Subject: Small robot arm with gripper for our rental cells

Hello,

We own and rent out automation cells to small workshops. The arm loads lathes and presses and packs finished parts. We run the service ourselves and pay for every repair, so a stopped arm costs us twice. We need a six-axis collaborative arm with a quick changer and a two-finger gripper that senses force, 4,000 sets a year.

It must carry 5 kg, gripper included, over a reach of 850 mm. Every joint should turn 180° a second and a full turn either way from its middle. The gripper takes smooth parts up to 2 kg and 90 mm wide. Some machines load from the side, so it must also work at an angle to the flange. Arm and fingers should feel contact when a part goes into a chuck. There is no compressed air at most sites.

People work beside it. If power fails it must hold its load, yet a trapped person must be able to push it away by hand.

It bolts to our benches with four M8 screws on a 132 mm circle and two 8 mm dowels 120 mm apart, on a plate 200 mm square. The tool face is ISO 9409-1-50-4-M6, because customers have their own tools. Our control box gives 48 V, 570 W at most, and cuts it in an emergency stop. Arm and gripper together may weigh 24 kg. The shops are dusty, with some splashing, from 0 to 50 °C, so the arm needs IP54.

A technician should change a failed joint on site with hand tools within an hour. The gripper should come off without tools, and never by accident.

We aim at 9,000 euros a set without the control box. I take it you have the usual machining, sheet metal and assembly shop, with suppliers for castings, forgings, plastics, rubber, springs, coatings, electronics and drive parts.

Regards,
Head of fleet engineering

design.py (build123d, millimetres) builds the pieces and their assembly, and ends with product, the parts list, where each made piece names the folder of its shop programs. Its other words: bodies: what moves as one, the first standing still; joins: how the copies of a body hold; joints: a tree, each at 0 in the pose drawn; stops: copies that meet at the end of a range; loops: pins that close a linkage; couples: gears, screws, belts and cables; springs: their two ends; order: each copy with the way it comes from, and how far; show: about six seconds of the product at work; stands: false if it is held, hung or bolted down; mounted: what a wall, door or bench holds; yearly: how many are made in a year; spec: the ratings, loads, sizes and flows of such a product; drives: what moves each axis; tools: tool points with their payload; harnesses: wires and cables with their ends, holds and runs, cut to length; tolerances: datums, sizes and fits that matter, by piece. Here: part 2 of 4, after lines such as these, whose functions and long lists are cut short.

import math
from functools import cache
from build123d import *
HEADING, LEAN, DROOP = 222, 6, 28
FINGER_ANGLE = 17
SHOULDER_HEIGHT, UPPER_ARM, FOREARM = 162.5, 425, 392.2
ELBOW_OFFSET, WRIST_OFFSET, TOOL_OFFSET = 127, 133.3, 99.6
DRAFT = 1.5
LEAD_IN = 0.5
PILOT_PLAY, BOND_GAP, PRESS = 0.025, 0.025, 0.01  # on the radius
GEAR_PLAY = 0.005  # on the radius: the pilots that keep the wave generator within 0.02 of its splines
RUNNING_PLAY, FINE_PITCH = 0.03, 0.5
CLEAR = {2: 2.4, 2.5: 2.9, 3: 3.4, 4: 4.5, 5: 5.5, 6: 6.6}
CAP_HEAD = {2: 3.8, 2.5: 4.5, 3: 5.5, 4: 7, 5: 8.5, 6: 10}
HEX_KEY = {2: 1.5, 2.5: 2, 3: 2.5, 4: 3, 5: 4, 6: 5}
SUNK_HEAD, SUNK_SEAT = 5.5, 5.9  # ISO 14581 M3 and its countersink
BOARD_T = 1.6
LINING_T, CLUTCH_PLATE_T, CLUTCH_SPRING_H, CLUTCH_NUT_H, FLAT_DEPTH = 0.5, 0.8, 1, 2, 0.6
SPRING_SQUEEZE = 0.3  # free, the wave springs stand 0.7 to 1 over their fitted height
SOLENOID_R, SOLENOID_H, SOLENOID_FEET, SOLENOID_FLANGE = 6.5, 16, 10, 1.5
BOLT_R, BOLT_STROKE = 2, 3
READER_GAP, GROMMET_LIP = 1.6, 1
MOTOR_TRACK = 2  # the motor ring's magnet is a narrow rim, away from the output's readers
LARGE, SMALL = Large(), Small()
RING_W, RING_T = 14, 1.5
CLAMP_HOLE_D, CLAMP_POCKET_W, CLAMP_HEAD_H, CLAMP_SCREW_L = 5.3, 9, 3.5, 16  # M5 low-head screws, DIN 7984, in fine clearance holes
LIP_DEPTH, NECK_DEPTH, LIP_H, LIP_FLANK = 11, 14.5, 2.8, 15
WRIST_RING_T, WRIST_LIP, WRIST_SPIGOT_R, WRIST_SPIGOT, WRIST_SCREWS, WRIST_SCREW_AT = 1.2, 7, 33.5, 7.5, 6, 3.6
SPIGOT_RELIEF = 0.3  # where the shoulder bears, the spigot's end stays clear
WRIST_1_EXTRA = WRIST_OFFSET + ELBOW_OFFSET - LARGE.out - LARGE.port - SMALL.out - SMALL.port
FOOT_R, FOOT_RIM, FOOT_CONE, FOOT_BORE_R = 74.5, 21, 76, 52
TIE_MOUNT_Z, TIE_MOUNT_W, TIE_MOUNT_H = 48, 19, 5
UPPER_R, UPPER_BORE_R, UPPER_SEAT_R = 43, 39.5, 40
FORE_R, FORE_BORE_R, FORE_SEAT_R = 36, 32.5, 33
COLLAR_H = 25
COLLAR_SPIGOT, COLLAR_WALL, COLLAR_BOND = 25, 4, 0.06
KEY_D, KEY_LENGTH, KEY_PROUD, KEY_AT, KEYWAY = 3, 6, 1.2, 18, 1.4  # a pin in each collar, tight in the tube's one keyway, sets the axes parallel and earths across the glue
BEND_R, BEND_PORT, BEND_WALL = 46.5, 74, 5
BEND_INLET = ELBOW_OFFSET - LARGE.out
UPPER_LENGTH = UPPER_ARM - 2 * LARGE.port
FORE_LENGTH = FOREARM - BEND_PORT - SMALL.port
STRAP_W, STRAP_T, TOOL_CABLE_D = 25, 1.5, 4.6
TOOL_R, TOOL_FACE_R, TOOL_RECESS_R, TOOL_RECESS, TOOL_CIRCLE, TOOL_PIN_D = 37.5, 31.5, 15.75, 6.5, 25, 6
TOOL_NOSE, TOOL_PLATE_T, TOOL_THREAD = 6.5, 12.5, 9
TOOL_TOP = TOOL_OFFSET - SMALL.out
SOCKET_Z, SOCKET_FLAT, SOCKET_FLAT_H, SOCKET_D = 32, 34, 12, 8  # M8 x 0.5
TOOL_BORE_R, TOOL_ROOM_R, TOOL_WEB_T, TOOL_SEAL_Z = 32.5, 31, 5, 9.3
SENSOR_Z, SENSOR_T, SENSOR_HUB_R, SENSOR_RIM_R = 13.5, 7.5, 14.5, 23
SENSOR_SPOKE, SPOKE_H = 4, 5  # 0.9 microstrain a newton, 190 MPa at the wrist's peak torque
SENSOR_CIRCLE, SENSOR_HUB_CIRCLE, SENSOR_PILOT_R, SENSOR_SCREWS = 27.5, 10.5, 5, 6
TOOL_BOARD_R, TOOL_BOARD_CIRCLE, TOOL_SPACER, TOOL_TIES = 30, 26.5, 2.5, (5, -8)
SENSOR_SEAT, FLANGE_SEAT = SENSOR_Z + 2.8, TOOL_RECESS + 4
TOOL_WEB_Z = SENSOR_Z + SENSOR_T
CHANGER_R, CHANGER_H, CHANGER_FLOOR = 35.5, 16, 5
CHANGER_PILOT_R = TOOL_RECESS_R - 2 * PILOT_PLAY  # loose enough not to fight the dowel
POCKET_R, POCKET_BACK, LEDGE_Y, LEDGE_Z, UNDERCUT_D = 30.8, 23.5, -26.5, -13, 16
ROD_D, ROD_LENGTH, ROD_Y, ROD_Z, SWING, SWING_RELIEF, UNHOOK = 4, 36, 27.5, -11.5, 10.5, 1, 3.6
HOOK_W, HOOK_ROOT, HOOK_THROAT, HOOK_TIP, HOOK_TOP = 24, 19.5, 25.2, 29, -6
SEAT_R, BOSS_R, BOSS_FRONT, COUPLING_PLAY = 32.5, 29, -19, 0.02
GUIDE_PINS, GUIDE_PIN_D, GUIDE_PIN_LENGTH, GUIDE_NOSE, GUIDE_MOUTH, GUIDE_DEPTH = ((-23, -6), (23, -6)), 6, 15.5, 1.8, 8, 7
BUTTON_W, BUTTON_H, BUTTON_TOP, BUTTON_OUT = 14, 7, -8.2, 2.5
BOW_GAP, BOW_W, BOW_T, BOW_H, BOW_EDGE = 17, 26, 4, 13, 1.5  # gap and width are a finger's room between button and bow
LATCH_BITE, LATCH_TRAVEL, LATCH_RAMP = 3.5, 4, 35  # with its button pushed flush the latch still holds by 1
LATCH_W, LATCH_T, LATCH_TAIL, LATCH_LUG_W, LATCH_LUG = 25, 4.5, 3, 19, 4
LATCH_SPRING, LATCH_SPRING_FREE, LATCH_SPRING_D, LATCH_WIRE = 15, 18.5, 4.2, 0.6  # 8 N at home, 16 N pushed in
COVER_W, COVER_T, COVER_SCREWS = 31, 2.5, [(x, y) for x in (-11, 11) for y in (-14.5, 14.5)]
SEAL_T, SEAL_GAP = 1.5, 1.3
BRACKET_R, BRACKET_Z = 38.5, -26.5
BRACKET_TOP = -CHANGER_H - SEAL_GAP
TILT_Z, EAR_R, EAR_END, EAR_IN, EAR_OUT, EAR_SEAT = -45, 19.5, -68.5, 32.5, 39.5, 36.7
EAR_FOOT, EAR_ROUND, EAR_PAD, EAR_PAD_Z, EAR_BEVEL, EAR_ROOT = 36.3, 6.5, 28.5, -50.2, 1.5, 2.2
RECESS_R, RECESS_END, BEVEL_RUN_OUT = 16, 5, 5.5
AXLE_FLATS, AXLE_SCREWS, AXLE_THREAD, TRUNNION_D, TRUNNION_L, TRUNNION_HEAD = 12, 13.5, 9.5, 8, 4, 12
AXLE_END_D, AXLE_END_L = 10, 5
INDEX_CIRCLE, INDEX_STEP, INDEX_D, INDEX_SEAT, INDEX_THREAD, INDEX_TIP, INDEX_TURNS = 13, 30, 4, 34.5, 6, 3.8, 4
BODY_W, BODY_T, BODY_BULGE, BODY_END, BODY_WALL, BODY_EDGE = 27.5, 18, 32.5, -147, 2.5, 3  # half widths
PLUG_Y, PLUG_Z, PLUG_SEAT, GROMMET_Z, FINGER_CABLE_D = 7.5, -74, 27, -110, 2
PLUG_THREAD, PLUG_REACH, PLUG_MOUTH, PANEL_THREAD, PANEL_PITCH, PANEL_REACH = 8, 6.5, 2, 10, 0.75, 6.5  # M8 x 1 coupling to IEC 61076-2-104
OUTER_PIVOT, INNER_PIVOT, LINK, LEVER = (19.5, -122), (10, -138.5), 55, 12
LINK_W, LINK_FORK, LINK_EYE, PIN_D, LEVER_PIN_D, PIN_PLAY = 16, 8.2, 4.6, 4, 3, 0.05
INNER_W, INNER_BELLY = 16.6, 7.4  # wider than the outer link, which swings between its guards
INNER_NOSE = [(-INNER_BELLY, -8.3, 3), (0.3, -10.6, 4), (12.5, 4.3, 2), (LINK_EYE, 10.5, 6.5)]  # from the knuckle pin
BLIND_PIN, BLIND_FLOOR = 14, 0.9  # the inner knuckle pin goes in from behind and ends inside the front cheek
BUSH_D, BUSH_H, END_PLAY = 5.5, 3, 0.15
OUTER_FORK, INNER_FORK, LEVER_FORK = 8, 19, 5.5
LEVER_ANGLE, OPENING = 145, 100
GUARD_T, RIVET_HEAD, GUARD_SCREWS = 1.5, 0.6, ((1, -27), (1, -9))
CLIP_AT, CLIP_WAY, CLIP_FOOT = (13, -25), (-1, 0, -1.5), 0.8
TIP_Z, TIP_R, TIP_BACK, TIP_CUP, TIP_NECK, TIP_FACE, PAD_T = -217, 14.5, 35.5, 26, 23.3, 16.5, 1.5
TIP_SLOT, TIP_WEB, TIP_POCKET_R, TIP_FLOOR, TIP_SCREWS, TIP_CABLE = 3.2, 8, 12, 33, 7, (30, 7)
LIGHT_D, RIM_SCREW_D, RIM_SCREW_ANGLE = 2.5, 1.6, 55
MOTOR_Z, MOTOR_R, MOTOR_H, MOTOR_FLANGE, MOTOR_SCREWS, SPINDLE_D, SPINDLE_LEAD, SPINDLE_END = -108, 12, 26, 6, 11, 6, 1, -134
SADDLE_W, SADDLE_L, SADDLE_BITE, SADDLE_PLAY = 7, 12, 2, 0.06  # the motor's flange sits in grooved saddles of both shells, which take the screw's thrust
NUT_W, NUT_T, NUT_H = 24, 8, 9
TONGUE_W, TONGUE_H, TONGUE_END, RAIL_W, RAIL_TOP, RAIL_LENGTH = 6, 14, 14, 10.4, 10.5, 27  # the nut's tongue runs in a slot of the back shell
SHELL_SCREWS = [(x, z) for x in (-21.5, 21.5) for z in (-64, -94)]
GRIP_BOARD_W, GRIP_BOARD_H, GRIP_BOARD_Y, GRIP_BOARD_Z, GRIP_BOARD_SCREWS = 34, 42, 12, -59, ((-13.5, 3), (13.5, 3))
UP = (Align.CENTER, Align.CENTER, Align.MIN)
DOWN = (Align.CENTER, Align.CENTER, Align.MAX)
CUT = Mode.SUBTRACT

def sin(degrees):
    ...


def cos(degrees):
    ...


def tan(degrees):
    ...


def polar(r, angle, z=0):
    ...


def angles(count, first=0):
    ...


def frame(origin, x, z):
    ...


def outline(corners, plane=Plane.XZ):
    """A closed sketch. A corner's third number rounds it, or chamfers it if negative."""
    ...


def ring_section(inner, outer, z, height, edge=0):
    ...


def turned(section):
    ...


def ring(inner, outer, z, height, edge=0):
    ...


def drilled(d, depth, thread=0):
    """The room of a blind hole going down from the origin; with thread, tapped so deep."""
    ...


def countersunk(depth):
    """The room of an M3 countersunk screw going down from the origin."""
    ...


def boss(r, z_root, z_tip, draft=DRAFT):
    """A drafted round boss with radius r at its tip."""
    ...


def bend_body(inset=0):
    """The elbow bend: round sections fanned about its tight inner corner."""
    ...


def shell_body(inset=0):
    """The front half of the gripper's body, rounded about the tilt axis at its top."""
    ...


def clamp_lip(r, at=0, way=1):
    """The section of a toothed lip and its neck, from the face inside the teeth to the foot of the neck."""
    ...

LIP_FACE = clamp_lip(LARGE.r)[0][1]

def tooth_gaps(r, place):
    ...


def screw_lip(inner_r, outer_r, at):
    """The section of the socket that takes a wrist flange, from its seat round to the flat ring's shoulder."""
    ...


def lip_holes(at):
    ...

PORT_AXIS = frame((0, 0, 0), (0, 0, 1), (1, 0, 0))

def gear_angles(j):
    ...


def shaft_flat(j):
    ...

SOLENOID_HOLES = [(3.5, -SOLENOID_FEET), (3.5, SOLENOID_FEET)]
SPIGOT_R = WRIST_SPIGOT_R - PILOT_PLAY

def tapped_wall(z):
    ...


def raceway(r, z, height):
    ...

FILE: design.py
def ball_inner(j):
    return turned([(j.journal_r, 0, -0.3), *raceway(j.journal_r + 1.5, 0, j.ball_h), (j.journal_r, j.ball_h, -0.3)])


def ball_outer(j):
    return turned([(j.ball_r, 0, -0.3), *raceway(j.journal_r + 1.55, 0, j.ball_h), (j.ball_r, j.ball_h, -0.3)])


def lip_seal(inner, outer, height):
    """Lip and open side face the gear's grease, at -z."""
    return turned([(inner, 0), (inner + 0.8, 0), (inner + 1, height - 1), (outer - 0.6, height - 1), (outer - 0.6, 0), (outer + 0.05, 0), (outer + 0.05, height), (inner + 0.4, height), (inner, 1)])


def bolted_ring(section, circle, places, d):
    with BuildPart() as part:
        revolve(outline(section), Axis.Z)
        with Locations([polar(circle, angle) for angle in places]):
            Hole(d / 2)
    return part.part


def roller_inner(j):
    section = [(j.pitch_r + 1, j.z_bearing), *raceway(j.race_r, j.z_bearing, j.roller_h - 1), (j.pitch_r + 1, j.z_hat - 1)]
    return bolted_ring(section, j.out_circle, angles(j.screws), j.screw)


def roller_outer(j):
    r = j.gear_r - GEAR_PLAY
    section = [(r, j.z_bearing, -0.3), *raceway(j.race_r + 0.06, j.z_bearing, j.roller_h - 1)[:-1], (j.race_r + 0.06, j.z_hat), (r, j.z_hat)]
    return bolted_ring(section, j.gear_circle, gear_angles(j), CLEAR[j.screw])


def circular_spline(j):
    return bolted_ring(ring_section(j.pitch_r + 0.4, j.spline_r - PILOT_PLAY, j.z_spline, j.spline_h, 0.3), j.out_circle, angles(j.screws), CLEAR[j.screw])


def flexspline(j):
    r, brim, cup, low = j.gear_r - GEAR_PLAY, j.z_hat + 1, j.pitch_r - 0.4, j.z_spline + 1
    section = [
        (cup, low),
        (cup + 0.7, low),
        (cup + 0.7, brim, 1),
        (j.race_r + 1, brim),
        (j.race_r + 1, j.z_hat),
        (r, j.z_hat),
        (r, j.z_seat, -LEAD_IN),
        (j.race_r + 1, j.z_seat),
        (j.race_r + 1, brim + 0.6),
        (cup, brim + 0.6, 1.6),
    ]
    return bolted_ring(section, j.gear_circle, gear_angles(j), CLEAR[j.screw])


def wave_generator(j):
    with BuildPart() as part:
        add(ring(j.nose_r, j.nose_r + 3.5, j.z_cam, j.z_hat - 1 - j.z_cam, 0.15))
        add(ring(j.nose_r + 2, j.pitch_r - 0.5, j.z_cam, j.spline_h - 1, 0.3))
        with Locations((shaft_flat(j) + 0.02, 0, j.z_shaft)):
            Box(1.5, j.nose_r, j.z_hat - 2.5 - j.z_shaft, align=(Align.MIN, Align.CENTER, Align.MIN))
    return part.part


def wave_spring(inner, outer, t, height, waves):
    middle = (height - t) / 2
    heights = {a: middle + (middle + SPRING_SQUEEZE / 2) * cos(waves * a) for a in angles(12 * waves)}
    rims = [Edge.make_spline([polar(r, a, z) for a, z in heights.items()], periodic=True) for r in (inner, outer)]
    with BuildPart() as spring:
        extrude(Face.make_surface_from_curves(*rims), t, dir=(0, 0, 1))
    return spring.part


def preload_spring(j):
    return wave_spring(0.83 * j.ball_r, j.ball_r - 0.3, j.preload_t, j.preload_h, j.waves)


def clutch_spring(j):
    return wave_spring(j.tail_r + 0.4, j.clutch_r - 0.3, j.clutch_t, CLUTCH_SPRING_H, j.waves)


def clutch_nut(j):
    with BuildPart() as nut:
        add(ring(j.tail_r, j.clutch_r, 0, CLUTCH_NUT_H))
        with Locations((0, 0, CLUTCH_NUT_H / 2)), PolarLocations(j.clutch_r, 4, 45):
            Box(3, 2.5, CLUTCH_NUT_H, align=UP, mode=CUT)
    return nut.part


def motor_encoder_ring(j):
    low, top, rim = j.z_thread_top + 0.3, j.z_shaft_top + 0.4, j.motor_ring_r - MOTOR_TRACK
    return turned([(j.ring_seat_r, low), (j.motor_ring_r, low, -1.5), (j.motor_ring_r, j.z_rings), (rim, j.z_rings), (rim, top), (j.bore_r + 0.1, top), (j.bore_r + 0.1, j.z_shaft_top), (j.ring_seat_r, j.z_shaft_top)])


def output_encoder_ring(j):
    low, bore, end = j.z_shaft_top + 0.9, j.tube_r + 2 * PRESS + BOND_GAP, j.z_rings - 0.5
    return turned([(bore, low), (j.output_ring_r, low), (j.output_ring_r, j.z_rings), (j.tube_bore_r, j.z_rings, 0.4), (j.tube_bore_r, end), (bore, end)])


def bus_grommet(j):
    """Sits in the board's middle and grips the bus wires, so that their twist ends before the plugs."""
    hole, lip, top = j.tube_bore_r + 1, j.tube_bore_r + 1 + GROMMET_LIP, BOARD_T + GROMMET_LIP
    return turned([(j.bus_d / 2, -0.8, 0.5), (lip, -0.8, 0.4), (lip, 0), (hole, 0), (hole, BOARD_T), (lip, BOARD_T), (lip, top, 0.5), (j.bus_d / 2, top, 0.5)])


def make_brake_solenoid():
    with BuildPart() as case:
        with BuildSketch():
            with Locations((SOLENOID_HOLES[0][0], 0)):
                SlotCenterToCenter(2 * SOLENOID_FEET, 5.4, rotation=90)
            with Locations(SOLENOID_HOLES):
                Circle(CLEAR[2.5] / 2, mode=CUT)
        extrude(amount=SOLENOID_FLANGE)
        Cylinder(SOLENOID_R, SOLENOID_H, align=UP)
        Cylinder(BOLT_R + 0.03, 4, align=UP, mode=CUT)
        add(ring(0, BOLT_R + 1.03, 4, 6 + BOLT_STROKE), mode=CUT)
    return case.part


def make_brake_bolt():
    return turned([(0, -1), (BOLT_R, -1, -0.3), (BOLT_R, 4 + BOLT_STROKE), (BOLT_R + 1, 4 + BOLT_STROKE), (BOLT_R + 1, 10 + BOLT_STROKE), (0, 10 + BOLT_STROKE)])


# Tubes and elbow bend
def collar_section(r, tube_r, seat_r):
    bore, end = seat_r - COLLAR_WALL, COLLAR_H + COLLAR_SPIGOT
    return [
        (bore, LIP_FACE, -LEAD_IN),
        *clamp_lip(r),
        (r - 0.6, RING_W / 2),
        (r - 0.6, RING_W / 2 + 2.5, 3),
        (tube_r, COLLAR_H),
        (seat_r - COLLAR_BOND, COLLAR_H),
        (seat_r - COLLAR_BOND, end, -1),
        (bore, end, -LEAD_IN),
    ]


UPPER_COLLAR = collar_section(LARGE.r, UPPER_R, UPPER_SEAT_R)
FORE_COLLAR = collar_section(BEND_R, FORE_R, FORE_SEAT_R)


def key_place(seat_r, z):
    return frame((seat_r - COLLAR_BOND, 0, z), (0, 0, 1), (1, 0, 0))


UPPER_KEY, FORE_KEY = (key_place(r, COLLAR_H + KEY_AT) for r in (UPPER_SEAT_R, FORE_SEAT_R))
WRIST_KEY = key_place(FORE_SEAT_R, FORE_LENGTH - WRIST_LIP - KEY_AT)
KEY_HOLE = KEY_D - 2 * PRESS


def collar(section, r, key):
    with BuildPart() as part:
        revolve(outline(section), Axis.Z)
        add([*tooth_gaps(r, Pos()), key * drilled(KEY_HOLE, KEY_LENGTH)], mode=CUT)
    return part.part


def make_upper_arm_collar():
    return collar(UPPER_COLLAR, LARGE.r, UPPER_KEY)


def make_forearm_collar():
    return collar(FORE_COLLAR, BEND_R, FORE_KEY)


def collar_seat(bore_r, seat_r, outer_r, at, way):
    deep = at + way * (COLLAR_SPIGOT + 1)
    return [(bore_r, deep + way), (seat_r, deep), (seat_r, at, -LEAD_IN), (outer_r, at)]


FORE_END = FORE_LENGTH + WRIST_SPIGOT - SPIGOT_RELIEF
UPPER_SECTION = collar_seat(UPPER_BORE_R, UPPER_SEAT_R, UPPER_R, COLLAR_H, 1) + collar_seat(UPPER_BORE_R, UPPER_SEAT_R, UPPER_R, UPPER_LENGTH - COLLAR_H, -1)[::-1]
FORE_SECTION = collar_seat(FORE_BORE_R, FORE_SEAT_R, FORE_R, COLLAR_H, 1) + collar_seat(FORE_BORE_R, FORE_SEAT_R, FORE_R, FORE_LENGTH - WRIST_LIP, -1)[::-1]
WRIST_COLLAR = [
    (FORE_SEAT_R - 5, FORE_LENGTH - WRIST_LIP - COLLAR_SPIGOT, -LEAD_IN),
    (FORE_SEAT_R - COLLAR_BOND, FORE_LENGTH - WRIST_LIP - COLLAR_SPIGOT, -1),
    (FORE_SEAT_R - COLLAR_BOND, FORE_LENGTH - WRIST_LIP),
    (FORE_R, FORE_LENGTH - WRIST_LIP),
    (SMALL.port_r, FORE_LENGTH - 3, 3),
    (SMALL.port_r, FORE_LENGTH),
    (SPIGOT_R, FORE_LENGTH),
    (SPIGOT_R, FORE_END, -LEAD_IN),
    (FORE_SEAT_R - 5, FORE_END, -LEAD_IN),
]


def arm_tube(section, seat_r):
    with BuildPart() as tube:
        revolve(outline(section), Axis.Z)
        Box(seat_r + KEYWAY, KEY_HOLE, UPPER_ARM, align=(Align.MIN, Align.CENTER, Align.MIN), mode=CUT)
    return tube.part


def make_upper_arm_tube():
    return arm_tube(UPPER_SECTION, UPPER_SEAT_R)


def make_forearm_tube():
    return arm_tube(FORE_SECTION, FORE_SEAT_R)


def make_wrist_collar():
    with BuildPart() as part:
        revolve(outline(WRIST_COLLAR), Axis.Z)
        add([*tapped_wall(FORE_LENGTH + WRIST_SCREW_AT), WRIST_KEY * drilled(KEY_HOLE, KEY_LENGTH)], mode=CUT)
    return part.part


BEND_ENDS = [(Pos(), LARGE.r, BEND_INLET), (PORT_AXIS, BEND_R, BEND_PORT)]


@cache
def bend_blank():
    with BuildPart() as blank:
        add(bend_body())
        for place, r, face in BEND_ENDS:
            shoulder = face - RING_W / 2
            add(place * turned([(0, shoulder), (r - 1.5, shoulder), (r - LIP_DEPTH + 1.5, shoulder + 2), (r - LIP_DEPTH + 1.5, face + 2), (0, face + 4)]))
    return blank.part


@cache
def bend_room():
    with BuildPart() as room:
        add(bend_body(BEND_WALL))
        split(bisect_by=Plane.XY.offset(BEND_INLET - RING_W / 2 - BEND_WALL), keep=Keep.BOTTOM)
        split(bisect_by=Plane.YZ.offset(BEND_PORT - RING_W / 2 - BEND_WALL), keep=Keep.BOTTOM)
        for place, r, face in BEND_ENDS:
            add(place * ring(0, r - NECK_DEPTH - 4.5, face - RING_W / 2 - BEND_WALL - 1, 35))
    return room.part


def bend_cut(r, face):
    return [(r - NECK_DEPTH - 6, face - LIP_FACE), *clamp_lip(r, face, -1), (r + 1, face - RING_W / 2)]


def make_elbow_bend():
    with BuildPart() as bend:
        add(bend_blank())
        add(bend_room(), mode=CUT)
        for place, r, face in BEND_ENDS:
            add(place * turned([*bend_cut(r, face), (r + 1, face + 5), (r - NECK_DEPTH - 6, face + 5)]), mode=CUT)
            add(tooth_gaps(r, place * Location((0, 0, face), (180, 0, 0))), mode=CUT)
    return bend.part


def strap(r):
    """A hook-and-loop strap round a tube, with the gripper's cable under it at +x."""
    cable = TOOL_CABLE_D / 2
    with BuildPart() as part:
        with BuildSketch() as band:
            Circle(r + STRAP_T)
            with Locations((r + cable, 0)):
                Circle(cable + STRAP_T)
            fillet(band.vertices().filter_by(lambda v: abs(v.Y) > 1), 20)
            Circle(r, mode=CUT)
            SlotCenterPoint((r, 0), (r + cable, 0), TOOL_CABLE_D, mode=CUT)
        extrude(amount=STRAP_W)
    return part.part


def make_tie_mount():
    """Stands on the foot's round wall at +y; the tie passes under its bridge."""
    with BuildPart() as mount:
        with Locations((0, FOOT_BORE_R, 0)):
            Box(TIE_MOUNT_W, 4, TIE_MOUNT_W)
            Box(4, 2 * TIE_MOUNT_H, 9)
        with Locations((0, FOOT_BORE_R - 2.8, 0)):
            Box(6, 1.6, 5, mode=CUT)
        Cylinder(FOOT_BORE_R, 2 * TIE_MOUNT_W, mode=Mode.INTERSECT)
    return mount.part


# Tool flange
TOOL_HOUSING = [
    (TOOL_BORE_R, TOOL_NOSE, -LEAD_IN),
    (TOOL_R, TOOL_NOSE, -1),
    *screw_lip(TOOL_ROOM_R, TOOL_R, TOOL_TOP)[::-1],
    (TOOL_ROOM_R, TOOL_WEB_Z + TOOL_WEB_T),
    (SENSOR_RIM_R, TOOL_WEB_Z + TOOL_WEB_T, -0.3),
    (SENSOR_RIM_R, TOOL_WEB_Z, -0.3),
    (TOOL_BORE_R, TOOL_WEB_Z),
]
TOOL_PLATE = [
    (0, TOOL_RECESS),
    (TOOL_RECESS_R, TOOL_RECESS),
    (TOOL_RECESS_R, 0, -LEAD_IN),
    (TOOL_FACE_R, 0, -LEAD_IN),
    (TOOL_FACE_R, TOOL_SEAL_Z - 1.7),
    (TOOL_BORE_R - 2.1, TOOL_SEAL_Z - 1.7),
    (TOOL_BORE_R - 2.1, TOOL_SEAL_Z + 1.7),
    (TOOL_FACE_R, TOOL_SEAL_Z + 1.7),
    (TOOL_FACE_R, TOOL_PLATE_T, -0.3),
    (SENSOR_HUB_R, TOOL_PLATE_T),
    (SENSOR_HUB_R, SENSOR_Z),
    (SENSOR_PILOT_R - PILOT_PLAY, SENSOR_Z),
    (SENSOR_PILOT_R - PILOT_PLAY, SENSOR_Z + 3, -LEAD_IN),
    (0, SENSOR_Z + 3),
]
SENSOR = ring_section(SENSOR_PILOT_R, TOOL_BORE_R - PILOT_PLAY, SENSOR_Z, SENSOR_T, LEAD_IN)
TOOL_BOARD_SCREWS = [polar(TOOL_BOARD_CIRCLE, a)[:2] for a in angles(3, 90)]
SOCKET_PLACE = frame((0, -SOCKET_FLAT, SOCKET_Z), (1, 0, 0), (0, -1, 0))


def make_tool_housing():
    half, rise = SOCKET_FLAT_H / 2, 5
    with BuildPart() as part:
        revolve(outline(TOOL_HOUSING), Axis.Z)
        recess = [(-SOCKET_FLAT, SOCKET_Z - half), (-SOCKET_FLAT, SOCKET_Z + half), (-SOCKET_FLAT - rise, SOCKET_Z + half + rise), (-SOCKET_FLAT - rise, SOCKET_Z - half - rise)]
        extrude(outline(recess, Plane.YZ), TOOL_R, both=True, mode=CUT)
        add([SOCKET_PLACE * drilled(SOCKET_D, 6), *lip_holes(TOOL_TOP)], mode=CUT)
        with BuildSketch(Plane.XY.offset(TOOL_WEB_Z)):
            with PolarLocations(SENSOR_CIRCLE, SENSOR_SCREWS):
                Circle(1.5)
            with Locations(TOOL_BOARD_SCREWS):
                Circle(1.5)
        extrude(amount=TOOL_WEB_T, mode=CUT)
    return part.part


def sensor_windows():
    with BuildSketch() as windows:
        Circle(SENSOR_RIM_R)
        Circle(SENSOR_HUB_R, mode=CUT)
        with PolarLocations(SENSOR_RIM_R, 4):
            Rectangle(SENSOR_RIM_R, SENSOR_SPOKE, mode=CUT)
        fillet(windows.vertices(), 2.2)
    return windows.sketch


def make_force_sensor_body():
    """The elastic body of the force and torque sensor: a hub on four spokes"""
    with BuildPart() as body:
        revolve(outline(SENSOR), Axis.Z)
        extrude(sensor_windows(), TOOL_TOP, mode=CUT)
        add(ring(SENSOR_HUB_R - 0.2, SENSOR_RIM_R + 0.2, SENSOR_Z, SENSOR_T - SPOKE_H), mode=CUT)
        with PolarLocations(SENSOR_HUB_CIRCLE, SENSOR_SCREWS):
            Hole(2)
        with Locations((0, 0, SENSOR_Z)), PolarLocations(SENSOR_CIRCLE, SENSOR_SCREWS):
            Hole(CLEAR[3] / 2)
            Cylinder(3, SENSOR_SEAT - SENSOR_Z, align=UP, mode=CUT)
    return body.part


def make_strain_gauge_foil():
    """Each spoke has a bridge on its top, for Fz, Mx and My, and one across its flanks, for Fx, Fy and Mz"""
    with BuildPart() as foil:
        with BuildSketch():
            for angle in (0, 90):
                Rectangle(2 * SENSOR_RIM_R - 2, SENSOR_SPOKE - 1, rotation=angle)
            Circle(SENSOR_HUB_R)
            with PolarLocations(SENSOR_HUB_CIRCLE, SENSOR_SCREWS):
                Circle(2.4, mode=CUT)
        extrude(amount=0.3)
        with Locations((0, 0, 0.3)), PolarLocations(SENSOR_HUB_R + 3.3, 4):
            Box(2.5, SENSOR_SPOKE + 0.6, SPOKE_H - 1, align=DOWN)
        with PolarLocations(SENSOR_HUB_R + 3.3, 4):
            Box(2.5, SENSOR_SPOKE, SPOKE_H, align=DOWN, mode=CUT)
        Box(8, 8, 2, align=UP)
    return foil.part


def make_tool_flange():
    with BuildPart() as plate:
        revolve(outline(TOOL_PLATE), Axis.Z)
        # ISO 9409-1-50-4-M6; blind, as they lie inside the seal
        add([Location(polar(TOOL_CIRCLE, a), (180, 0, 0)) * drilled(6, TOOL_THREAD + 1.5, TOOL_THREAD) for a in angles(4, 45)], mode=CUT)
        add(Location((0, -TOOL_CIRCLE, 0), (180, 0, 0)) * drilled(TOOL_PIN_D, 8), mode=CUT)
        with PolarLocations(SENSOR_HUB_CIRCLE, SENSOR_SCREWS):
            Hole(CLEAR[4] / 2)
            Cylinder(3.75, FLANGE_SEAT, align=UP, mode=CUT)
    return plate.part


def make_flange_seal():
    with BuildPart() as seal:
        Torus(31.25, 1.25)
    return seal.part


def panel_socket(thread, reach, flange_r, flange_h, nose_r, nose_h, pins):
    with BuildPart() as socket:
        Cylinder(thread / 2, reach, align=DOWN)
        Cylinder(flange_r, flange_h, align=UP)
        add(ring(nose_r * 0.8, nose_r, flange_h, nose_h - flange_h))
        with PolarLocations(nose_r / 2, pins - 1):
            Cylinder(nose_r / 12, nose_h - 1, align=UP)
        Cylinder(nose_r / 12, nose_h - 1, align=UP)
    return socket.part


# Quick changer
CHANGER = [
    (0, -CHANGER_H),
    (CHANGER_R, -CHANGER_H, -0.3),
    (CHANGER_R, 0, 1.5),
    (CHANGER_PILOT_R, 0),
    (CHANGER_PILOT_R, 3, -LEAD_IN),
    (0, 3),
]
ROD = frame((ROD_LENGTH / 2, ROD_Y, ROD_Z), (0, 0, 1), (1, 0, 0))
UNDERCUT_Y = LEDGE_Y - LATCH_BITE - 0.4 + UNDERCUT_D / 2
HOOK_Z, LAND_Z = ROD_Z + ROD_D / 2 + COUPLING_PLAY, LEDGE_Z + COUPLING_PLAY
BOSS_TOP = LATCH_T + RUNNING_PLAY - CHANGER_H
SPRING_Z = LATCH_T / 2 - CHANGER_H
LATCH_NECK = BOSS_FRONT - LATCH_TRAVEL - 0.3


def changer_pocket():
    with BuildSketch() as pocket:
        Circle(POCKET_R)
        with Locations((0, LEDGE_Y)):
            Rectangle(2 * CHANGER_R, POCKET_BACK - LEDGE_Y, align=(Align.CENTER, Align.MIN), mode=Mode.INTERSECT)
        fillet(pocket.vertices().filter_by(lambda v: abs(v.Y) > 1), 6.2)
        RectangleRounded(HOOK_W + 1, HOOK_TIP + 2, 3.2, align=(Align.CENTER, Align.MIN))
        fillet(pocket.vertices().filter_by(lambda v: abs(v.Y - POCKET_BACK) < 0.1 and abs(v.X) < HOOK_W / 2 + 1), 1.5)
    return pocket.sketch


def button_bow():
    """Stands round the button like a trigger guard; a finger comes in from above or below."""
    front = -CHANGER_R - BUTTON_OUT - BOW_GAP
    with BuildPart() as bow:
        with BuildSketch(Plane.XY.offset(1 - CHANGER_H)) as plan:
            Circle(CHANGER_R - 0.3)
            with Locations((0, front - BOW_T)):
                RectangleRounded(BOW_W + 2 * BOW_T, -front, 2 * BOW_T, align=(Align.CENTER, Align.MIN))
            fillet(plan.vertices().filter_by(lambda v: v.Y > -CHANGER_R and abs(v.X) < BOW_W / 2 + BOW_T + 1), BOW_T)
            with Locations((0, front)):
                RectangleRounded(BOW_W, -CHANGER_R + 0.6 - front, BOW_T, align=(Align.CENTER, Align.MIN), mode=CUT)
        extrude(amount=BOW_H)
        fillet(bow.faces().filter_by(Axis.Z).edges(), BOW_EDGE)
    return bow.part


def make_quick_changer():
    with BuildPart() as changer:
        revolve(outline(CHANGER), Axis.Z)
        add(button_bow())
        extrude(Pos(0, 0, -CHANGER_FLOOR) * changer_pocket(), -CHANGER_H, mode=CUT)
        with BuildSketch(Plane.XY.offset(LEDGE_Z)):
            with Locations((0, UNDERCUT_Y)):
                SlotCenterToCenter(LATCH_W - 3, UNDERCUT_D)
        extrude(amount=-CHANGER_FLOOR - LEDGE_Z, mode=CUT)
        with Locations((0, -CHANGER_R, BUTTON_TOP + 0.4)):
            Box(BUTTON_W + 1.2, 20, CHANGER_H, align=DOWN, mode=CUT)
        with Locations((0, ROD_Y - 1, -CHANGER_H)):
            Box(2 * CHANGER_R, 10, SWING_RELIEF, align=(Align.CENTER, Align.MIN, Align.MIN), mode=CUT)
        with PolarLocations(TOOL_CIRCLE, 4, 45):  # ISO 9409-1-50-4-M6
            Hole(CLEAR[6] / 2)
        with Locations((0, -TOOL_CIRCLE)):
            Hole(TOOL_PIN_D / 2 - PRESS)
        with Locations(*GUIDE_PINS):
            Hole(GUIDE_PIN_D / 2 - PRESS)
        with Locations(ROD, ROD * Location((0, 0, -ROD_LENGTH), (180, 0, 0))):
            Cylinder(ROD_D / 2 + 0.25, 10, align=UP, mode=CUT)
            Cylinder(ROD_D / 2 - PRESS, ROD_LENGTH / 2, align=DOWN, mode=CUT)
    return changer.part


def changer_latch(stock=0):
    """Its flat land passes the ledge only when the bracket is seated; the lugs at its tail stop it both ways."""
    tip, low, land = LEDGE_Y - LATCH_BITE, -CHANGER_H - stock, LAND_Z - stock
    ramp = [(tip, LAND_Z + 0.5), (tip + (HOOK_TOP - LAND_Z - 0.5) * tan(LATCH_RAMP), HOOK_TOP)]
    with BuildPart() as latch:
        with BuildSketch(Plane.XY.offset(low)):
            with Locations((0, LATCH_TAIL)):
                Rectangle(BUTTON_W, LATCH_TAIL - tip, align=(Align.CENTER, Align.MAX))
                Rectangle(LATCH_LUG_W, LATCH_LUG, align=(Align.CENTER, Align.MAX))
        extrude(amount=LATCH_T + 2 * stock)
        extrude(outline([(tip, land), *ramp, (LATCH_NECK, HOOK_TOP, 0.5), (LATCH_NECK, land)], Plane.YZ), LATCH_W / 2, both=True)
        with BuildSketch(Plane.YZ):  # the button
            with Locations((-CHANGER_R - BUTTON_OUT, BUTTON_TOP)):
                RectangleRounded(CHANGER_R + BUTTON_OUT + LATCH_NECK - 1, BUTTON_H, 1, align=(Align.MIN, Align.MAX))
        extrude(amount=BUTTON_W / 2, both=True)
        add(Location((0, LATCH_TAIL, SPRING_Z), (-90, 0, 0)) * ring(0, LATCH_SPRING_D / 2 - LATCH_WIRE - 0.2, -1, 4, 0.4))
    return latch.part


def make_changer_latch():
    return changer_latch()


def make_latch_spring():
    return ring(LATCH_SPRING_D / 2 - LATCH_WIRE, LATCH_SPRING_D / 2, 0, LATCH_SPRING)


def cover_blank():
    with BuildPart() as blank:
        with BuildSketch():
            RectangleRounded(COVER_W, -2 * BOSS_FRONT, 3)
        extrude(amount=COVER_T)
    return blank.part


def make_latch_cover():
    with BuildPart() as cover:
        add(cover_blank())
        add([Pos(x, y, COVER_T) * countersunk(COVER_T) for x, y in COVER_SCREWS], mode=CUT)
    return cover.part


def make_guide_pin():
    r = GUIDE_PIN_D / 2
    return turned([(0, -GUIDE_PIN_LENGTH), (r - GUIDE_NOSE * tan(30), -GUIDE_PIN_LENGTH, 0.5), (r, GUIDE_NOSE - GUIDE_PIN_LENGTH), (r, 0, -0.3), (0, 0)])


def make_changer_seal():
    return ring(SEAT_R, CHANGER_R + 0.2, 0, SEAL_T)


# Gripper
BRACKET = [
    (0, EAR_END - 0.3),
    (EAR_FOOT, EAR_END - 0.3, EAR_ROUND),
    (EAR_OUT, TILT_Z - 2, 90),
    (BRACKET_R, BRACKET_TOP - 3.5, 4),
    (CHANGER_R + 0.2, BRACKET_TOP),
    (SEAT_R, BRACKET_TOP),
    (SEAT_R, HOOK_TOP),
    (0, HOOK_TOP),
]


def hook_outline():
    half = HOOK_W / 2
    return outline([(-half, HOOK_ROOT), (half, HOOK_ROOT), (half, HOOK_TIP, -1.5), (-half, HOOK_TIP, -1.5)], Plane.XY)


def boss_outline():
    with BuildSketch() as plan:
        Circle(BOSS_R)
        with Locations((0, BOSS_FRONT)):
            Rectangle(2 * SEAT_R, HOOK_ROOT - BOSS_FRONT, align=(Align.CENTER, Align.MIN), mode=Mode.INTERSECT)
        add(hook_outline())
        fillet(plan.vertices().filter_by(lambda v: abs(v.Y - HOOK_ROOT) < 0.1 or abs(v.Y - BOSS_FRONT) < 0.1), 4.2)
    return plan.sketch


def latch_channel():
    with BuildSketch() as channel:
        Rectangle(BUTTON_W + 0.4, SEAT_R, align=(Align.CENTER, Align.MAX))
        with Locations((0, LATCH_TAIL - LATCH_LUG)):
            RectangleRounded(LATCH_LUG_W + 5, LATCH_LUG + LATCH_TRAVEL, 1.7, align=(Align.CENTER, Align.MIN))
        with Locations((0, LATCH_TAIL + LATCH_SPRING)):  # the cross cut gives the spring a flat seat
            Rectangle(LATCH_SPRING_D + 0.6, LATCH_SPRING, align=(Align.CENTER, Align.MAX))
            RectangleRounded(LATCH_SPRING_D + 4, 3.8, 1.7, align=(Align.CENTER, Align.MAX))
    return channel.sketch


def index_place(x, angle):
    """A place on the tilt's index circle, so far from straight down toward +y, with z outward."""
    return frame((x, INDEX_CIRCLE * sin(angle), TILT_Z - INDEX_CIRCLE * cos(angle)), (0, 1, 0), (x, 0, 0))


INDEX_SCREWS = [index_place(side * INDEX_SEAT, INDEX_STEP / 2) for side in (1, -1)]
INDEX_HOLES = [index_place(side * BODY_W, -INDEX_STEP * (k + 0.5)) for side in (1, -1) for k in range(4)]


def ear_outline():
    with BuildSketch(Plane.YZ) as side:
        with Locations((0, EAR_END + 2 * EAR_R)):
            SlotCenterToCenter(2 * EAR_R, 2 * EAR_R, rotation=90)
        with Locations((0, BRACKET_Z)):
            Rectangle(2 * EAR_OUT + 20, 60, align=(Align.CENTER, Align.MIN))
        fillet(side.vertices().filter_by(lambda v: abs(v.Y - BRACKET_Z) < 0.1 and abs(v.X) < EAR_OUT), EAR_ROOT)
    return side.sketch


def ear_recess(side):
    """Sets an ear off the body. The axle's end slides in from the front; the pad that stays at the foot carries the index screw."""
    ramp = EAR_IN - EAR_PAD + 1
    section = [(0, BRACKET_Z), (RECESS_R, BRACKET_Z), (RECESS_R, EAR_PAD_Z), (RECESS_R - ramp, EAR_PAD_Z - ramp), (0, EAR_PAD_Z - ramp)]
    with BuildPart() as recess:
        revolve(outline(section), Axis.Z, 180)
        extrude(outline([(side * x, z) for x, z in section]), EAR_OUT + RECESS_END, dir=(0, -1, 0))
    return Pos(side * (EAR_IN - RECESS_R), RECESS_END) * recess.part


def ear_bevel(side):
    """Takes the inner edge off an ear's round foot, and runs out at both ends."""
    edge = EAR_R - EAR_BEVEL
    with BuildPart() as bevel:
        revolve(outline([(edge, 0), (EAR_R + 1, 0), (EAR_R + 1, EAR_BEVEL + 1)]), Axis.Z, 180)
        with PolarLocations(edge + BEVEL_RUN_OUT, 2):
            Cone(BEVEL_RUN_OUT, BEVEL_RUN_OUT - EAR_BEVEL - 0.5, EAR_BEVEL + 0.5, align=UP)
    return frame((side * EAR_PAD, 0, EAR_END + EAR_R), (0, -side, 0), (side, 0, 0)) * bevel.part

def make_tilting_bracket():
    with BuildPart() as bracket:
        revolve(outline(BRACKET, Plane.YZ), Axis.Z)
        extrude(ear_outline(), EAR_OUT + 1, both=True, mode=Mode.INTERSECT)
        with Locations((0, 0, BRACKET_Z)):
            Box(2 * EAR_PAD, 3 * EAR_OUT, 60, align=DOWN, mode=CUT)
        add([ear_recess(side) for side in (1, -1)], mode=CUT)
        add([ear_bevel(side) for side in (1, -1)], mode=CUT)
        split(bisect_by=Plane.XY.offset(-CHANGER_H), keep=Keep.BOTTOM)
        extrude(Pos(0, 0, -CHANGER_H) * boss_outline(), BOSS_TOP + CHANGER_H, dir=(0, 0, 1))
        extrude(Pos(0, 0, BOSS_TOP) * hook_outline(), HOOK_TOP - BOSS_TOP, dir=(0, 0, 1))
        with Locations((0, HOOK_THROAT, -CHANGER_H)):
            Box(2 * SEAT_R, 10, HOOK_Z + CHANGER_H, align=(Align.CENTER, Align.MIN, Align.MIN), mode=CUT)
        extrude(Pos(0, 0, -CHANGER_H) * latch_channel(), CHANGER_H, mode=CUT)
        add([Pos(x, y, BOSS_TOP) * drilled(3, 9.5, 8.5) for x, y in COVER_SCREWS], mode=CUT)
        add([Pos(x, y, BOSS_TOP) * drilled(GUIDE_PIN_D + PIN_PLAY, GUIDE_DEPTH) for x, y in GUIDE_PINS], mode=CUT)
        with Locations([(x, y, BOSS_TOP) for x, y in GUIDE_PINS]):
            Cone(GUIDE_MOUTH / 2 - 2, GUIDE_MOUTH / 2, 2, align=DOWN, mode=CUT)
        with Locations(INDEX_SCREWS):
            Cylinder(CAP_HEAD[5] / 2 + 0.25, 10, align=UP, mode=CUT)
            Cylinder(2.5, 10, align=DOWN, mode=CUT)
        for side in (-1, 1):
            with Locations(frame((side * EAR_SEAT, 0, TILT_Z), (0, 1, 0), (side, 0, 0))):
                Cylinder(TRUNNION_HEAD / 2 + 0.25, 10, align=UP, mode=CUT)
                Cylinder((TRUNNION_D + PIN_PLAY) / 2, 10, align=DOWN, mode=CUT)
    return bracket.part


AXLE_HOLES = [frame((0, AXLE_FLATS / 2, side * AXLE_SCREWS), (1, 0, 0), (0, 1, 0)) for side in (1, -1)]


def make_tilt_axle():
    with BuildPart() as axle:
        with BuildSketch():
            RegularPolygon(AXLE_FLATS / 2, 6, major_radius=False)
        extrude(amount=EAR_IN - AXLE_END_L, both=True)
        add(ring(0, AXLE_END_D / 2, -EAR_IN, 2 * EAR_IN, 0.3))
        add([Rot(turn, 0, 0) * Pos(0, 0, EAR_IN) * drilled(6, AXLE_THREAD + 1.5, AXLE_THREAD) for turn in (0, 180)], mode=CUT)
        add([place * drilled(3, 7.5, 6) for place in AXLE_HOLES], mode=CUT)
    return axle.part


def on_shell(x, z, y=0):
    """A place on the front shell's parting face, with z into the shell."""
    return frame((x, -y, z), (1, 0, 0), (0, -1, 0))


PIVOTS = [(side * x, z) for x, z in (OUTER_PIVOT, INNER_PIVOT) for side in (1, -1)]
MOTOR_PADS = [(side * MOTOR_SCREWS, MOTOR_Z + MOTOR_FLANGE / 2) for side in (1, -1)]
BOARD_PADS = [(x, GRIP_BOARD_Z + z) for x, z in GRIP_BOARD_SCREWS]
AXLE_PADS = [(side * AXLE_SCREWS, TILT_Z) for side in (1, -1)]
FINGER_SLOT = INNER_W / 2 + GUARD_T + RIVET_HEAD + 0.4
PAD_RELIEF = AXLE_FLATS / 2 + 0.3
MOTOR_SEAT = MOTOR_R + 1
SADDLE_TOP, SADDLE_RELIEF = MOTOR_SEAT - SADDLE_BITE, MOTOR_SEAT + 0.3
RAIL_Z = MOTOR_Z - 0.8 - RAIL_LENGTH / 2


@cache
def shell_room():
    """What the die's core leaves open in a gripper shell: the hollow, the finger slot and the notches."""
    with BuildPart() as room:
        add(shell_body(BODY_WALL))
        with BuildSketch(Plane.XZ):
            with Locations((0, OUTER_PIVOT[1] + 6)):
                Rectangle(2 * BODY_BULGE + 8, 36, align=(Align.CENTER, Align.MAX))
        extrude(amount=FINGER_SLOT, taper=3)
        with BuildSketch(Plane.YZ):
            with Locations((0, TILT_Z)):
                RegularPolygon(PAD_RELIEF, 6, major_radius=False, rotation=90)
            with Locations((0, GROMMET_Z)):
                Circle(FINGER_CABLE_D)
            Rectangle(20, -2 * BODY_END, align=(Align.MIN, Align.CENTER), mode=CUT)
        extrude(amount=BODY_BULGE + 2, both=True)
        with BuildSketch(Plane.XZ):
            for x, z in SHELL_SCREWS:
                SlotCenterPoint((math.copysign(BODY_W, x), z), (x, z), 6.4)
        extrude(amount=BODY_T - 1, taper=-DRAFT, mode=CUT)
        pivots = [(PIVOTS[:2], 4.2, LINK_W / 2 + END_PLAY), (PIVOTS[2:], 4.2, INNER_W / 2 + END_PLAY)]
        for places, r, tip in (*pivots, (BOARD_PADS, 2.5, GRIP_BOARD_Y), (AXLE_PADS, 3.5, AXLE_FLATS / 2)):
            add([on_shell(x, z) * boss(r, BODY_T - 1, tip) for x, z in places], mode=CUT)
        with BuildSketch(Plane.XZ.offset(SADDLE_TOP)):
            with Locations(MOTOR_PADS):
                RectangleRounded(SADDLE_W, SADDLE_L, 1.5)
        extrude(amount=BODY_T - 1 - SADDLE_TOP, taper=-DRAFT, mode=CUT)
        with BuildSketch(Plane.XZ.offset(RAIL_TOP)):
            with Locations((0, RAIL_Z)):
                RectangleRounded(RAIL_W, RAIL_LENGTH, 1.5)
        extrude(amount=BODY_T - 1 - RAIL_TOP, taper=-DRAFT, mode=CUT)
    return room.part


def gripper_shell(pin_hole, holes):
    with BuildPart() as shell:
        add(shell_body())
        add(shell_room(), mode=CUT)
        add([on_shell(x, z, LINK_W / 2) * Rot(180, 0, 0) * drilled(pin_hole, depth) for (x, z), depth in zip(PIVOTS, (7.5, 7.5, 11, 11))], mode=CUT)
        add([place * drilled(INDEX_D + PIN_PLAY, BODY_WALL + 1) for place in INDEX_HOLES], mode=CUT)
        add(holes, mode=CUT)
    return shell.part


def saddle_grooves(floor):
    return [on_shell(x, z) * Box(SADDLE_W + 1, MOTOR_FLANGE + SADDLE_PLAY, floor, align=UP) for x, z in MOTOR_PADS]


def make_front_shell():
    reliefs = [on_shell(x, z) * ring(0, 4, 0, PAD_RELIEF) for x, z in AXLE_PADS] + saddle_grooves(SADDLE_RELIEF)  # axle and motor are screwed to the back shell alone
    return gripper_shell(PIN_D + PIN_PLAY, reliefs + [on_shell(x, z) * Rot(180, 0, 0) * drilled(3, 10, 8.5) for x, z in SHELL_SCREWS])


def make_back_shell():
    socket = frame((-PLUG_SEAT, -PLUG_Y, PLUG_Z), (0, 0, 1), (-1, 0, 0))
    return gripper_shell(
        PIN_D - 2 * PRESS,
        [on_shell(x, z, BODY_T) * countersunk(BODY_T + 1) for x, z in SHELL_SCREWS + MOTOR_PADS + AXLE_PADS]
        + [on_shell(x, z, GRIP_BOARD_Y) * Rot(180, 0, 0) * drilled(2, 4.7, 4) for x, z in BOARD_PADS]
        + saddle_grooves(MOTOR_SEAT)
        + [on_shell(0, RAIL_Z) * Box(TONGUE_W + RUNNING_PLAY, RAIL_LENGTH + 2, TONGUE_END + 0.5, align=UP)]
        + [socket * turned([(0, 2), (PANEL_THREAD / 2 + 1, 2), (PANEL_THREAD / 2 + 1, 0), (PANEL_THREAD / 2, 0), (PANEL_THREAD / 2, -4), (0, -4)])],
    )


def make_gripper_board():
    with BuildPart() as board:
        with BuildSketch():
            RectangleRounded(GRIP_BOARD_W, GRIP_BOARD_H, 2)
            with Locations([(x + math.copysign(6, x), z - GRIP_BOARD_Z + 6) for x, z in AXLE_PADS]):
                RectangleRounded(20.4, 20.4, 4, mode=CUT)
            with Locations(*GRIP_BOARD_SCREWS):
                Circle(1.1, mode=CUT)
        extrude(amount=BOARD_T)
    return board.part


def make_tool_board():
    with BuildPart() as board:
        with BuildSketch():
            Circle(TOOL_BOARD_R)
            with Locations((0, -TOOL_BOARD_R)):
                RectangleRounded(12, 12, 2, mode=CUT)
            with Locations((0, SENSOR_HUB_R)):  # the force sensor's lead comes up here
                SlotOverall(12, 6, mode=CUT)
            with Locations([(x, y) for x in TOOL_TIES for y in (-2.7, 2.7)]):
                SlotOverall(3.2, 1.5, mode=CUT)
            with Locations(TOOL_BOARD_SCREWS):
                Circle(1.6, mode=CUT)
        extrude(amount=BOARD_T)
    return board.part


def make_gripper_motor():
    with BuildPart() as motor:
        Box(2 * MOTOR_SCREWS + 6, 2 * MOTOR_SEAT, MOTOR_FLANGE, align=UP)
        Cylinder(MOTOR_R, MOTOR_H, align=UP)
        Cylinder(SPINDLE_D / 2 + 0.03, 12, align=UP, mode=CUT)
        add(ring(0, 5.03, 3.97, 4.06), mode=CUT)
        add([frame((x, MOTOR_SEAT, MOTOR_FLANGE / 2), (1, 0, 0), (0, 1, 0)) * drilled(3, 8) for x, _ in MOTOR_PADS], mode=CUT)
    return motor.part


def make_lead_screw():
    with BuildPart() as spindle:
        add(ring(0, SPINDLE_D / 2, SPINDLE_END - MOTOR_Z, MOTOR_Z - SPINDLE_END + 11.5, LEAD_IN))
        add(ring(0, 5, 4, 4))
    return spindle.part


NUT_SLOT_END = OUTER_PIVOT[0] - LEVER - 0.3


def nut_slots():
    with BuildSketch(Plane.XZ) as slots:
        with PolarLocations(NUT_SLOT_END + 5, 2):
            SlotCenterToCenter(10, LEVER_PIN_D + RUNNING_PLAY)
    return slots.sketch


def make_drive_nut():
    with BuildPart() as nut:
        Box(NUT_W, NUT_T, NUT_H)
        with Locations((0, NUT_T / 2, NUT_H / 2)):
            Box(TONGUE_W, TONGUE_END - NUT_T / 2, TONGUE_H, align=(Align.CENTER, Align.MIN, Align.MAX))
        extrude(nut_slots(), NUT_T, both=True, mode=CUT)
        Hole(SPINDLE_D / 2)
    return nut.part


LEVER_END = polar(LEVER, LEVER_ANGLE)[:2]


def link_outline(lever):
    """The outer link has a lever for the nut; the inner one runs on past its knuckle in a closed taper."""
    with BuildSketch(Plane.XZ) as side:
        if lever:
            with Locations((0, -LINK / 2)):
                SlotCenterToCenter(LINK, 2 * LINK_EYE, rotation=90)
            SlotCenterPoint(polar(LEVER / 2, LEVER_ANGLE), LEVER_END, 6.6)
            fillet(side.vertices().filter_by(lambda v: abs(math.hypot(v.X, v.Y) - LINK_EYE) < 0.5 and v.X < 3), 3.2)
        else:
            Circle(LINK_EYE)
            nose = [(x, z - LINK, r) for x, z, r in INNER_NOSE]
            add(outline([polar(LINK_EYE, 163)[:2], (-INNER_BELLY, -8.5, 10), *nose, (LINK_EYE, 0)], Plane.XY))
    return side.sketch


def finger_link(lever, width, fork):
    with BuildPart() as link:
        extrude(link_outline(lever), width / 2, both=True)
        with BuildSketch(Plane.XZ):
            with Locations([(0, 0), (0, -LINK)] if lever else [(0, 0)]):
                Circle(BUSH_D / 2)
            with Locations(*([LEVER_END] if lever else GUARD_SCREWS)):
                Circle(LEVER_PIN_D / 2 - PRESS if lever else 1.05)
        extrude(amount=LINK_W, both=True, mode=CUT)
        if not lever:
            with Locations(on_shell(0, -LINK, width / 2 - BLIND_FLOOR)):
                Cylinder(PIN_D / 2 - PRESS, width, align=DOWN, mode=CUT)
        with BuildSketch(Plane.XZ):
            with Locations((0, fork - LINK)):
                Rectangle(30, 40, align=(Align.CENTER, Align.MAX))
            if lever:
                with Locations(polar(LEVER_FORK + 10, LEVER_ANGLE)):
                    Rectangle(20, 14, rotation=LEVER_ANGLE)
        extrude(amount=LINK_FORK / 2, both=True, mode=CUT)
    return link.part


def make_outer_finger_link():
    return finger_link(True, LINK_W, OUTER_FORK)


def make_inner_finger_link():
    return finger_link(False, INNER_W, INNER_FORK)


def make_left_inner_finger_link():
    return mirror(make_inner_finger_link(), Plane.XZ)


def make_link_bush():
    return ring((PIN_D + RUNNING_PLAY) / 2, BUSH_D / 2 + 2 * PRESS, -BUSH_H / 2, BUSH_H, 0.15)


GUARD = [(-2.5, -5, 2), (-4, -44, 12), (12, -54, 3), (17.5, -48, 4), (18, -8.5, 2)]


def make_finger_guard():
    with BuildPart() as guard:
        extrude(outline(GUARD, Plane.XY), GUARD_T, dir=(0, 0, 1))
        with Locations(*GUARD_SCREWS):
            Hole(1.05)
    return guard.part


def link_end(pivot):
    return (pivot[0] + LINK * sin(FINGER_ANGLE), pivot[1] - LINK * cos(FINGER_ANGLE))


TIP_AXIS = frame((0, 0, TIP_Z), (0, 0, -1), (1, 0, 0))


def fingertip_web():
    (x0, z0), (x1, z1) = link_end(INNER_PIVOT), link_end(OUTER_PIVOT)
    with BuildSketch(Plane.XZ) as web:
        SlotCenterPoint(((x0 + x1) / 2, (z0 + z1) / 2), (x1, z1), 2 * LINK_EYE)
        with Locations((TIP_CUP, TIP_Z - TIP_R - 1)):
            Rectangle(TIP_BACK - TIP_CUP, z0 - TIP_Z + TIP_R + 10, align=(Align.MIN, Align.MIN))
        fillet(web.vertices().sort_by_distance((TIP_CUP, z0 - LINK_EYE, 0))[0], 3.2)
        fillet(web.vertices().sort_by_distance((TIP_BACK, z0 + 7, 0))[0], 8)
    return web.sketch


def fingertip_front():
    with BuildSketch(Plane.YZ) as front:
        with Locations((0, TIP_Z)):
            Circle(TIP_R)
            Rectangle(TIP_WEB, LINK, align=(Align.CENTER, Align.MIN))
        fillet(front.vertices().filter_by(lambda v: TIP_Z + 1 < v.Y < TIP_Z + TIP_R), 2.1)
    return front.sketch


def make_fingertip():
    with BuildPart() as tip:
        extrude(fingertip_web(), TIP_R + 1, both=True)
        extrude(fingertip_front(), LINK, mode=Mode.INTERSECT)
        add(TIP_AXIS * ring(0, TIP_POCKET_R, TIP_CUP, TIP_FLOOR - TIP_CUP), mode=CUT)
        add([TIP_AXIS * Pos(0, side * TIP_SCREWS, TIP_BACK) * countersunk(4) for side in (-1, 1)], mode=CUT)
        add(TIP_AXIS * ring(0, LIGHT_D / 2 + 0.15, TIP_CUP, TIP_BACK - TIP_CUP), mode=CUT)
        with BuildSketch(Plane.XZ):
            with Locations(link_end(OUTER_PIVOT)):
                Circle(PIN_D / 2 - PRESS)
            with Locations(link_end(INNER_PIVOT)):
                Circle(BUSH_D / 2)
        extrude(amount=LINK_W, both=True, mode=CUT)
        with Locations([(TIP_CUP, side * TIP_CABLE[1], TIP_Z) for side in (-1, 1)]):  # the sensor's cable lies in the rear slot
            Box(2 * (TIP_FLOOR - TIP_CUP) - 2, TIP_SLOT, TIP_R + 1, align=UP, mode=CUT)
    return tip.part


def make_fingertip_sensor():
    base = TIP_POCKET_R - 0.05
    with BuildPart() as sensor:
        revolve(outline([(0, TIP_FACE), (TIP_R, TIP_FACE, 1), (TIP_R, TIP_NECK, 1), (8, TIP_NECK), (8, TIP_CUP), (base, TIP_CUP), (base, TIP_FLOOR, -LEAD_IN), (0, TIP_FLOOR)]), Axis.Z)
        add([Pos(0, side * TIP_SCREWS, TIP_FLOOR) * drilled(3, 6.5) for side in (-1, 1)], mode=CUT)
        for angle in (180 - RIM_SCREW_ANGLE, 180 + RIM_SCREW_ANGLE):
            with Locations(frame(polar(TIP_R, angle, (TIP_FACE + TIP_NECK) / 2), (0, 0, 1), polar(1, angle))):
                Cylinder(RIM_SCREW_D / 2, 2, mode=CUT)
    return sensor.part


def make_fingertip_light():
    return turned([(0, TIP_FLOOR), (LIGHT_D / 2, TIP_FLOOR), (LIGHT_D / 2, TIP_BACK + 1, 0.9), (0, TIP_BACK + 1)])


def make_finger_pad():
    return ring(2.5, TIP_R - 1, 0, PAD_T)  # the proximity sensor looks through the hole


def make_cable_grommet():
    r, bore = FINGER_CABLE_D, FINGER_CABLE_D / 2
    return turned([(bore, -3.6), (r + 1, -3.6), (r + 1, -2.6), (r, -2.6), (r, 0.6), (r + 0.8, 0.6), (r - 0.3, 2), (bore, 2)])


def make_cable_clip():
    r = FINGER_CABLE_D / 2
    with BuildPart() as clip:
        Box(6, 6, CLIP_FOOT - 0.1, align=UP)
        with Locations(Location((0, 0, CLIP_FOOT + r), (0, 90, 0))):
            Cylinder(r + 0.6, 4)
            Cylinder(r, 6, mode=CUT)
    return clip.part


PLUG_NOSE = PLUG_MOUTH - PLUG_REACH


def make_gripper_socket():
    bore, r = PLUG_THREAD / 2, PANEL_THREAD / 2
    return turned([(0, -PANEL_REACH), (r, -PANEL_REACH, -0.4), (r, 0), (r + 0.7, 0), (r + 0.7, PLUG_MOUTH, -0.8), (bore, PLUG_MOUTH), (bore, PLUG_NOSE - 1), (0, PLUG_NOSE - 1)])


def make_gripper_plug():
    return turned([(0, PLUG_NOSE - 0.5), (3.3, PLUG_NOSE - 0.5), (3.3, PLUG_NOSE), (2.8, PLUG_NOSE), (2.8, 15), (4.2, 15), (3.6, 17), (3.4, 29, 0.6), (0, 29)])


def make_gripper_plug_ring():
    with BuildPart() as part:
        revolve(outline([(2.8, PLUG_NOSE), (PLUG_THREAD / 2, PLUG_NOSE, -0.4), (PLUG_THREAD / 2, PLUG_MOUTH), (4.6, PLUG_MOUTH), (4.6, 15, 0.5), (2.8, 15)]), Axis.Z)
        with Locations((0, 0, 9)), PolarLocations(4.8, 12, 15):
            Cylinder(0.5, 8, mode=CUT)
    return part.part


# Standard parts
def screw(section, key, top):
    with BuildPart() as part:
        revolve(outline(section), Axis.Z)
        with BuildSketch(Plane.XY.offset(top)):
            RegularPolygon(key / 2, 6, major_radius=False)
        extrude(amount=-0.55 * key, mode=CUT)
    return part.part


def cap_screw(d, length):
    head = CAP_HEAD[d] / 2
    return screw([(0, -length), (d / 2, -length, -0.12 * d), (d / 2, 0), (head, 0), (head, d, -0.1 * d), (0, d)], HEX_KEY[d], d)


def make_clamp_screw():
    head = CAP_HEAD[5] / 2
    return screw([(0, -CLAMP_SCREW_L), (2.5, -CLAMP_SCREW_L, -0.6), (2.5, 0), (head, 0), (head, CLAMP_HEAD_H, -0.5), (0, CLAMP_HEAD_H)], 3, CLAMP_HEAD_H)


def button_screw(d, length):
    head, key = {3: (2.85, 2), 6: (5.25, 4)}[d]
    dome = [(head, 0), (head, 0.1 * d), (0.75 * head, 0.45 * d, 0.5 * d), (0.45 * head, 0.55 * d), (0, 0.55 * d)]
    return screw([(0, -length), (d / 2, -length, -0.12 * d), (d / 2, 0), *dome], key, 0.55 * d)


def sunk_screw(length):
    """ISO 14581 M3; z = 0 is the mouth of its countersink."""
    top = (SUNK_HEAD - SUNK_SEAT) / 2
    return screw([(0, top - length), (1.5, top - length, -0.3), (1.5, 1.5 - SUNK_SEAT / 2), (SUNK_HEAD / 2, top), (0, top)], 2.4, top)


def make_tilt_index_screw():
    tip, head = -INDEX_THREAD - INDEX_TIP, CAP_HEAD[5] / 2
    return screw([(0, tip), (INDEX_D / 2, tip, -0.4), (INDEX_D / 2, -INDEX_THREAD), (2.5, -INDEX_THREAD, -0.3), (2.5, 0), (head, 0), (head, 2.2, -0.5), (0, 2.2)], 3, 2.2)


def make_tilt_screw():
    r, head, tip = TRUNNION_D / 2, TRUNNION_HEAD / 2, -TRUNNION_L - 8
    return screw([(0, tip), (3, tip, -0.7), (3, -TRUNNION_L), (r, -TRUNNION_L, -0.3), (r, 0), (head, 0), (head, 2.5, 1.5), (0, 2.5)], 4, 2.5)


def make_guard_rivet():
    grip = INNER_W / 2 + GUARD_T
    top = grip + RIVET_HEAD
    return turned([(0, -top), (1.8, -top, 0.5), (1.8, -grip), (1, -grip), (1, grip), (1.8, grip), (1.8, top, 0.5), (0, top)])


def standoff(length):
    with BuildPart() as part:
        with BuildSketch():
            RegularPolygon(2.75, 6, major_radius=False)
        extrude(amount=length)
        Cylinder(1.5, 6, align=DOWN)
        add(Pos(0, 0, length) * drilled(3, 7.5), mode=CUT)
    return part.part


def dowel(d, length):
    return ring(0, d / 2, 0, length, 0.3)


# Where each link stands
BASE = Location((0, 0, SHOULDER_HEIGHT), (0, 0, HEADING))
SHOULDER = BASE * frame((LARGE.port + LARGE.out, 0, 0), (0, 0, 1), (1, 0, 0)) * Rot(0, 0, LEAN)
ELBOW = SHOULDER * Location((UPPER_ARM, 0, 0), (0, 0, 180))
BEND = ELBOW * Location((0, 0, -ELBOW_OFFSET), (0, 0, 90 - LEAN - DROOP))
WRIST_1 = BEND * frame((FOREARM, 0, 0), (-1, 0, 0), (0, 0, -1))
WRIST_2 = WRIST_1 * Rot(0, 0, -DROOP) * frame((0, 0, -SMALL.out - WRIST_1_EXTRA - SMALL.port), (0, 0, 1), (1, 0, 0))
WRIST_3 = WRIST_2 * frame((0, 0, -SMALL.out - SMALL.port), (0, 0, 1), (0, -1, 0))
TOOL = WRIST_3 * Location((0, 0, -TOOL_OFFSET), (0, 0, 90 - HEADING))
UPPER_TUBE = SHOULDER * PORT_AXIS * Pos(0, 0, LARGE.port)
FORE_TUBE = BEND * PORT_AXIS * Pos(0, 0, BEND_PORT)
FLIP = Rot(180, 0, 0)

# Each module's housing, and its output, which is clocked to the neighbouring link
HOUSINGS = {LARGE: [BASE, SHOULDER, ELBOW], SMALL: [WRIST_1, WRIST_2, WRIST_3]}
CLOCKING = {LARGE: (-HEADING, -LEAN, 90 - LEAN - DROOP), SMALL: (-DROOP, -90, 90 - HEADING)}
OUTPUTS = {j: [m * Rot(0, 0, angle) for m, angle in zip(HOUSINGS[j], CLOCKING[j])] for j in HOUSINGS}
UPPER_END = UPPER_TUBE * Pos(0, 0, UPPER_LENGTH) * FLIP
BASE_SEAM, SHOULDER_SEAM, ELBOW_SEAM = (m * Pos(0, 0, -LARGE.out) for m in OUTPUTS[LARGE])
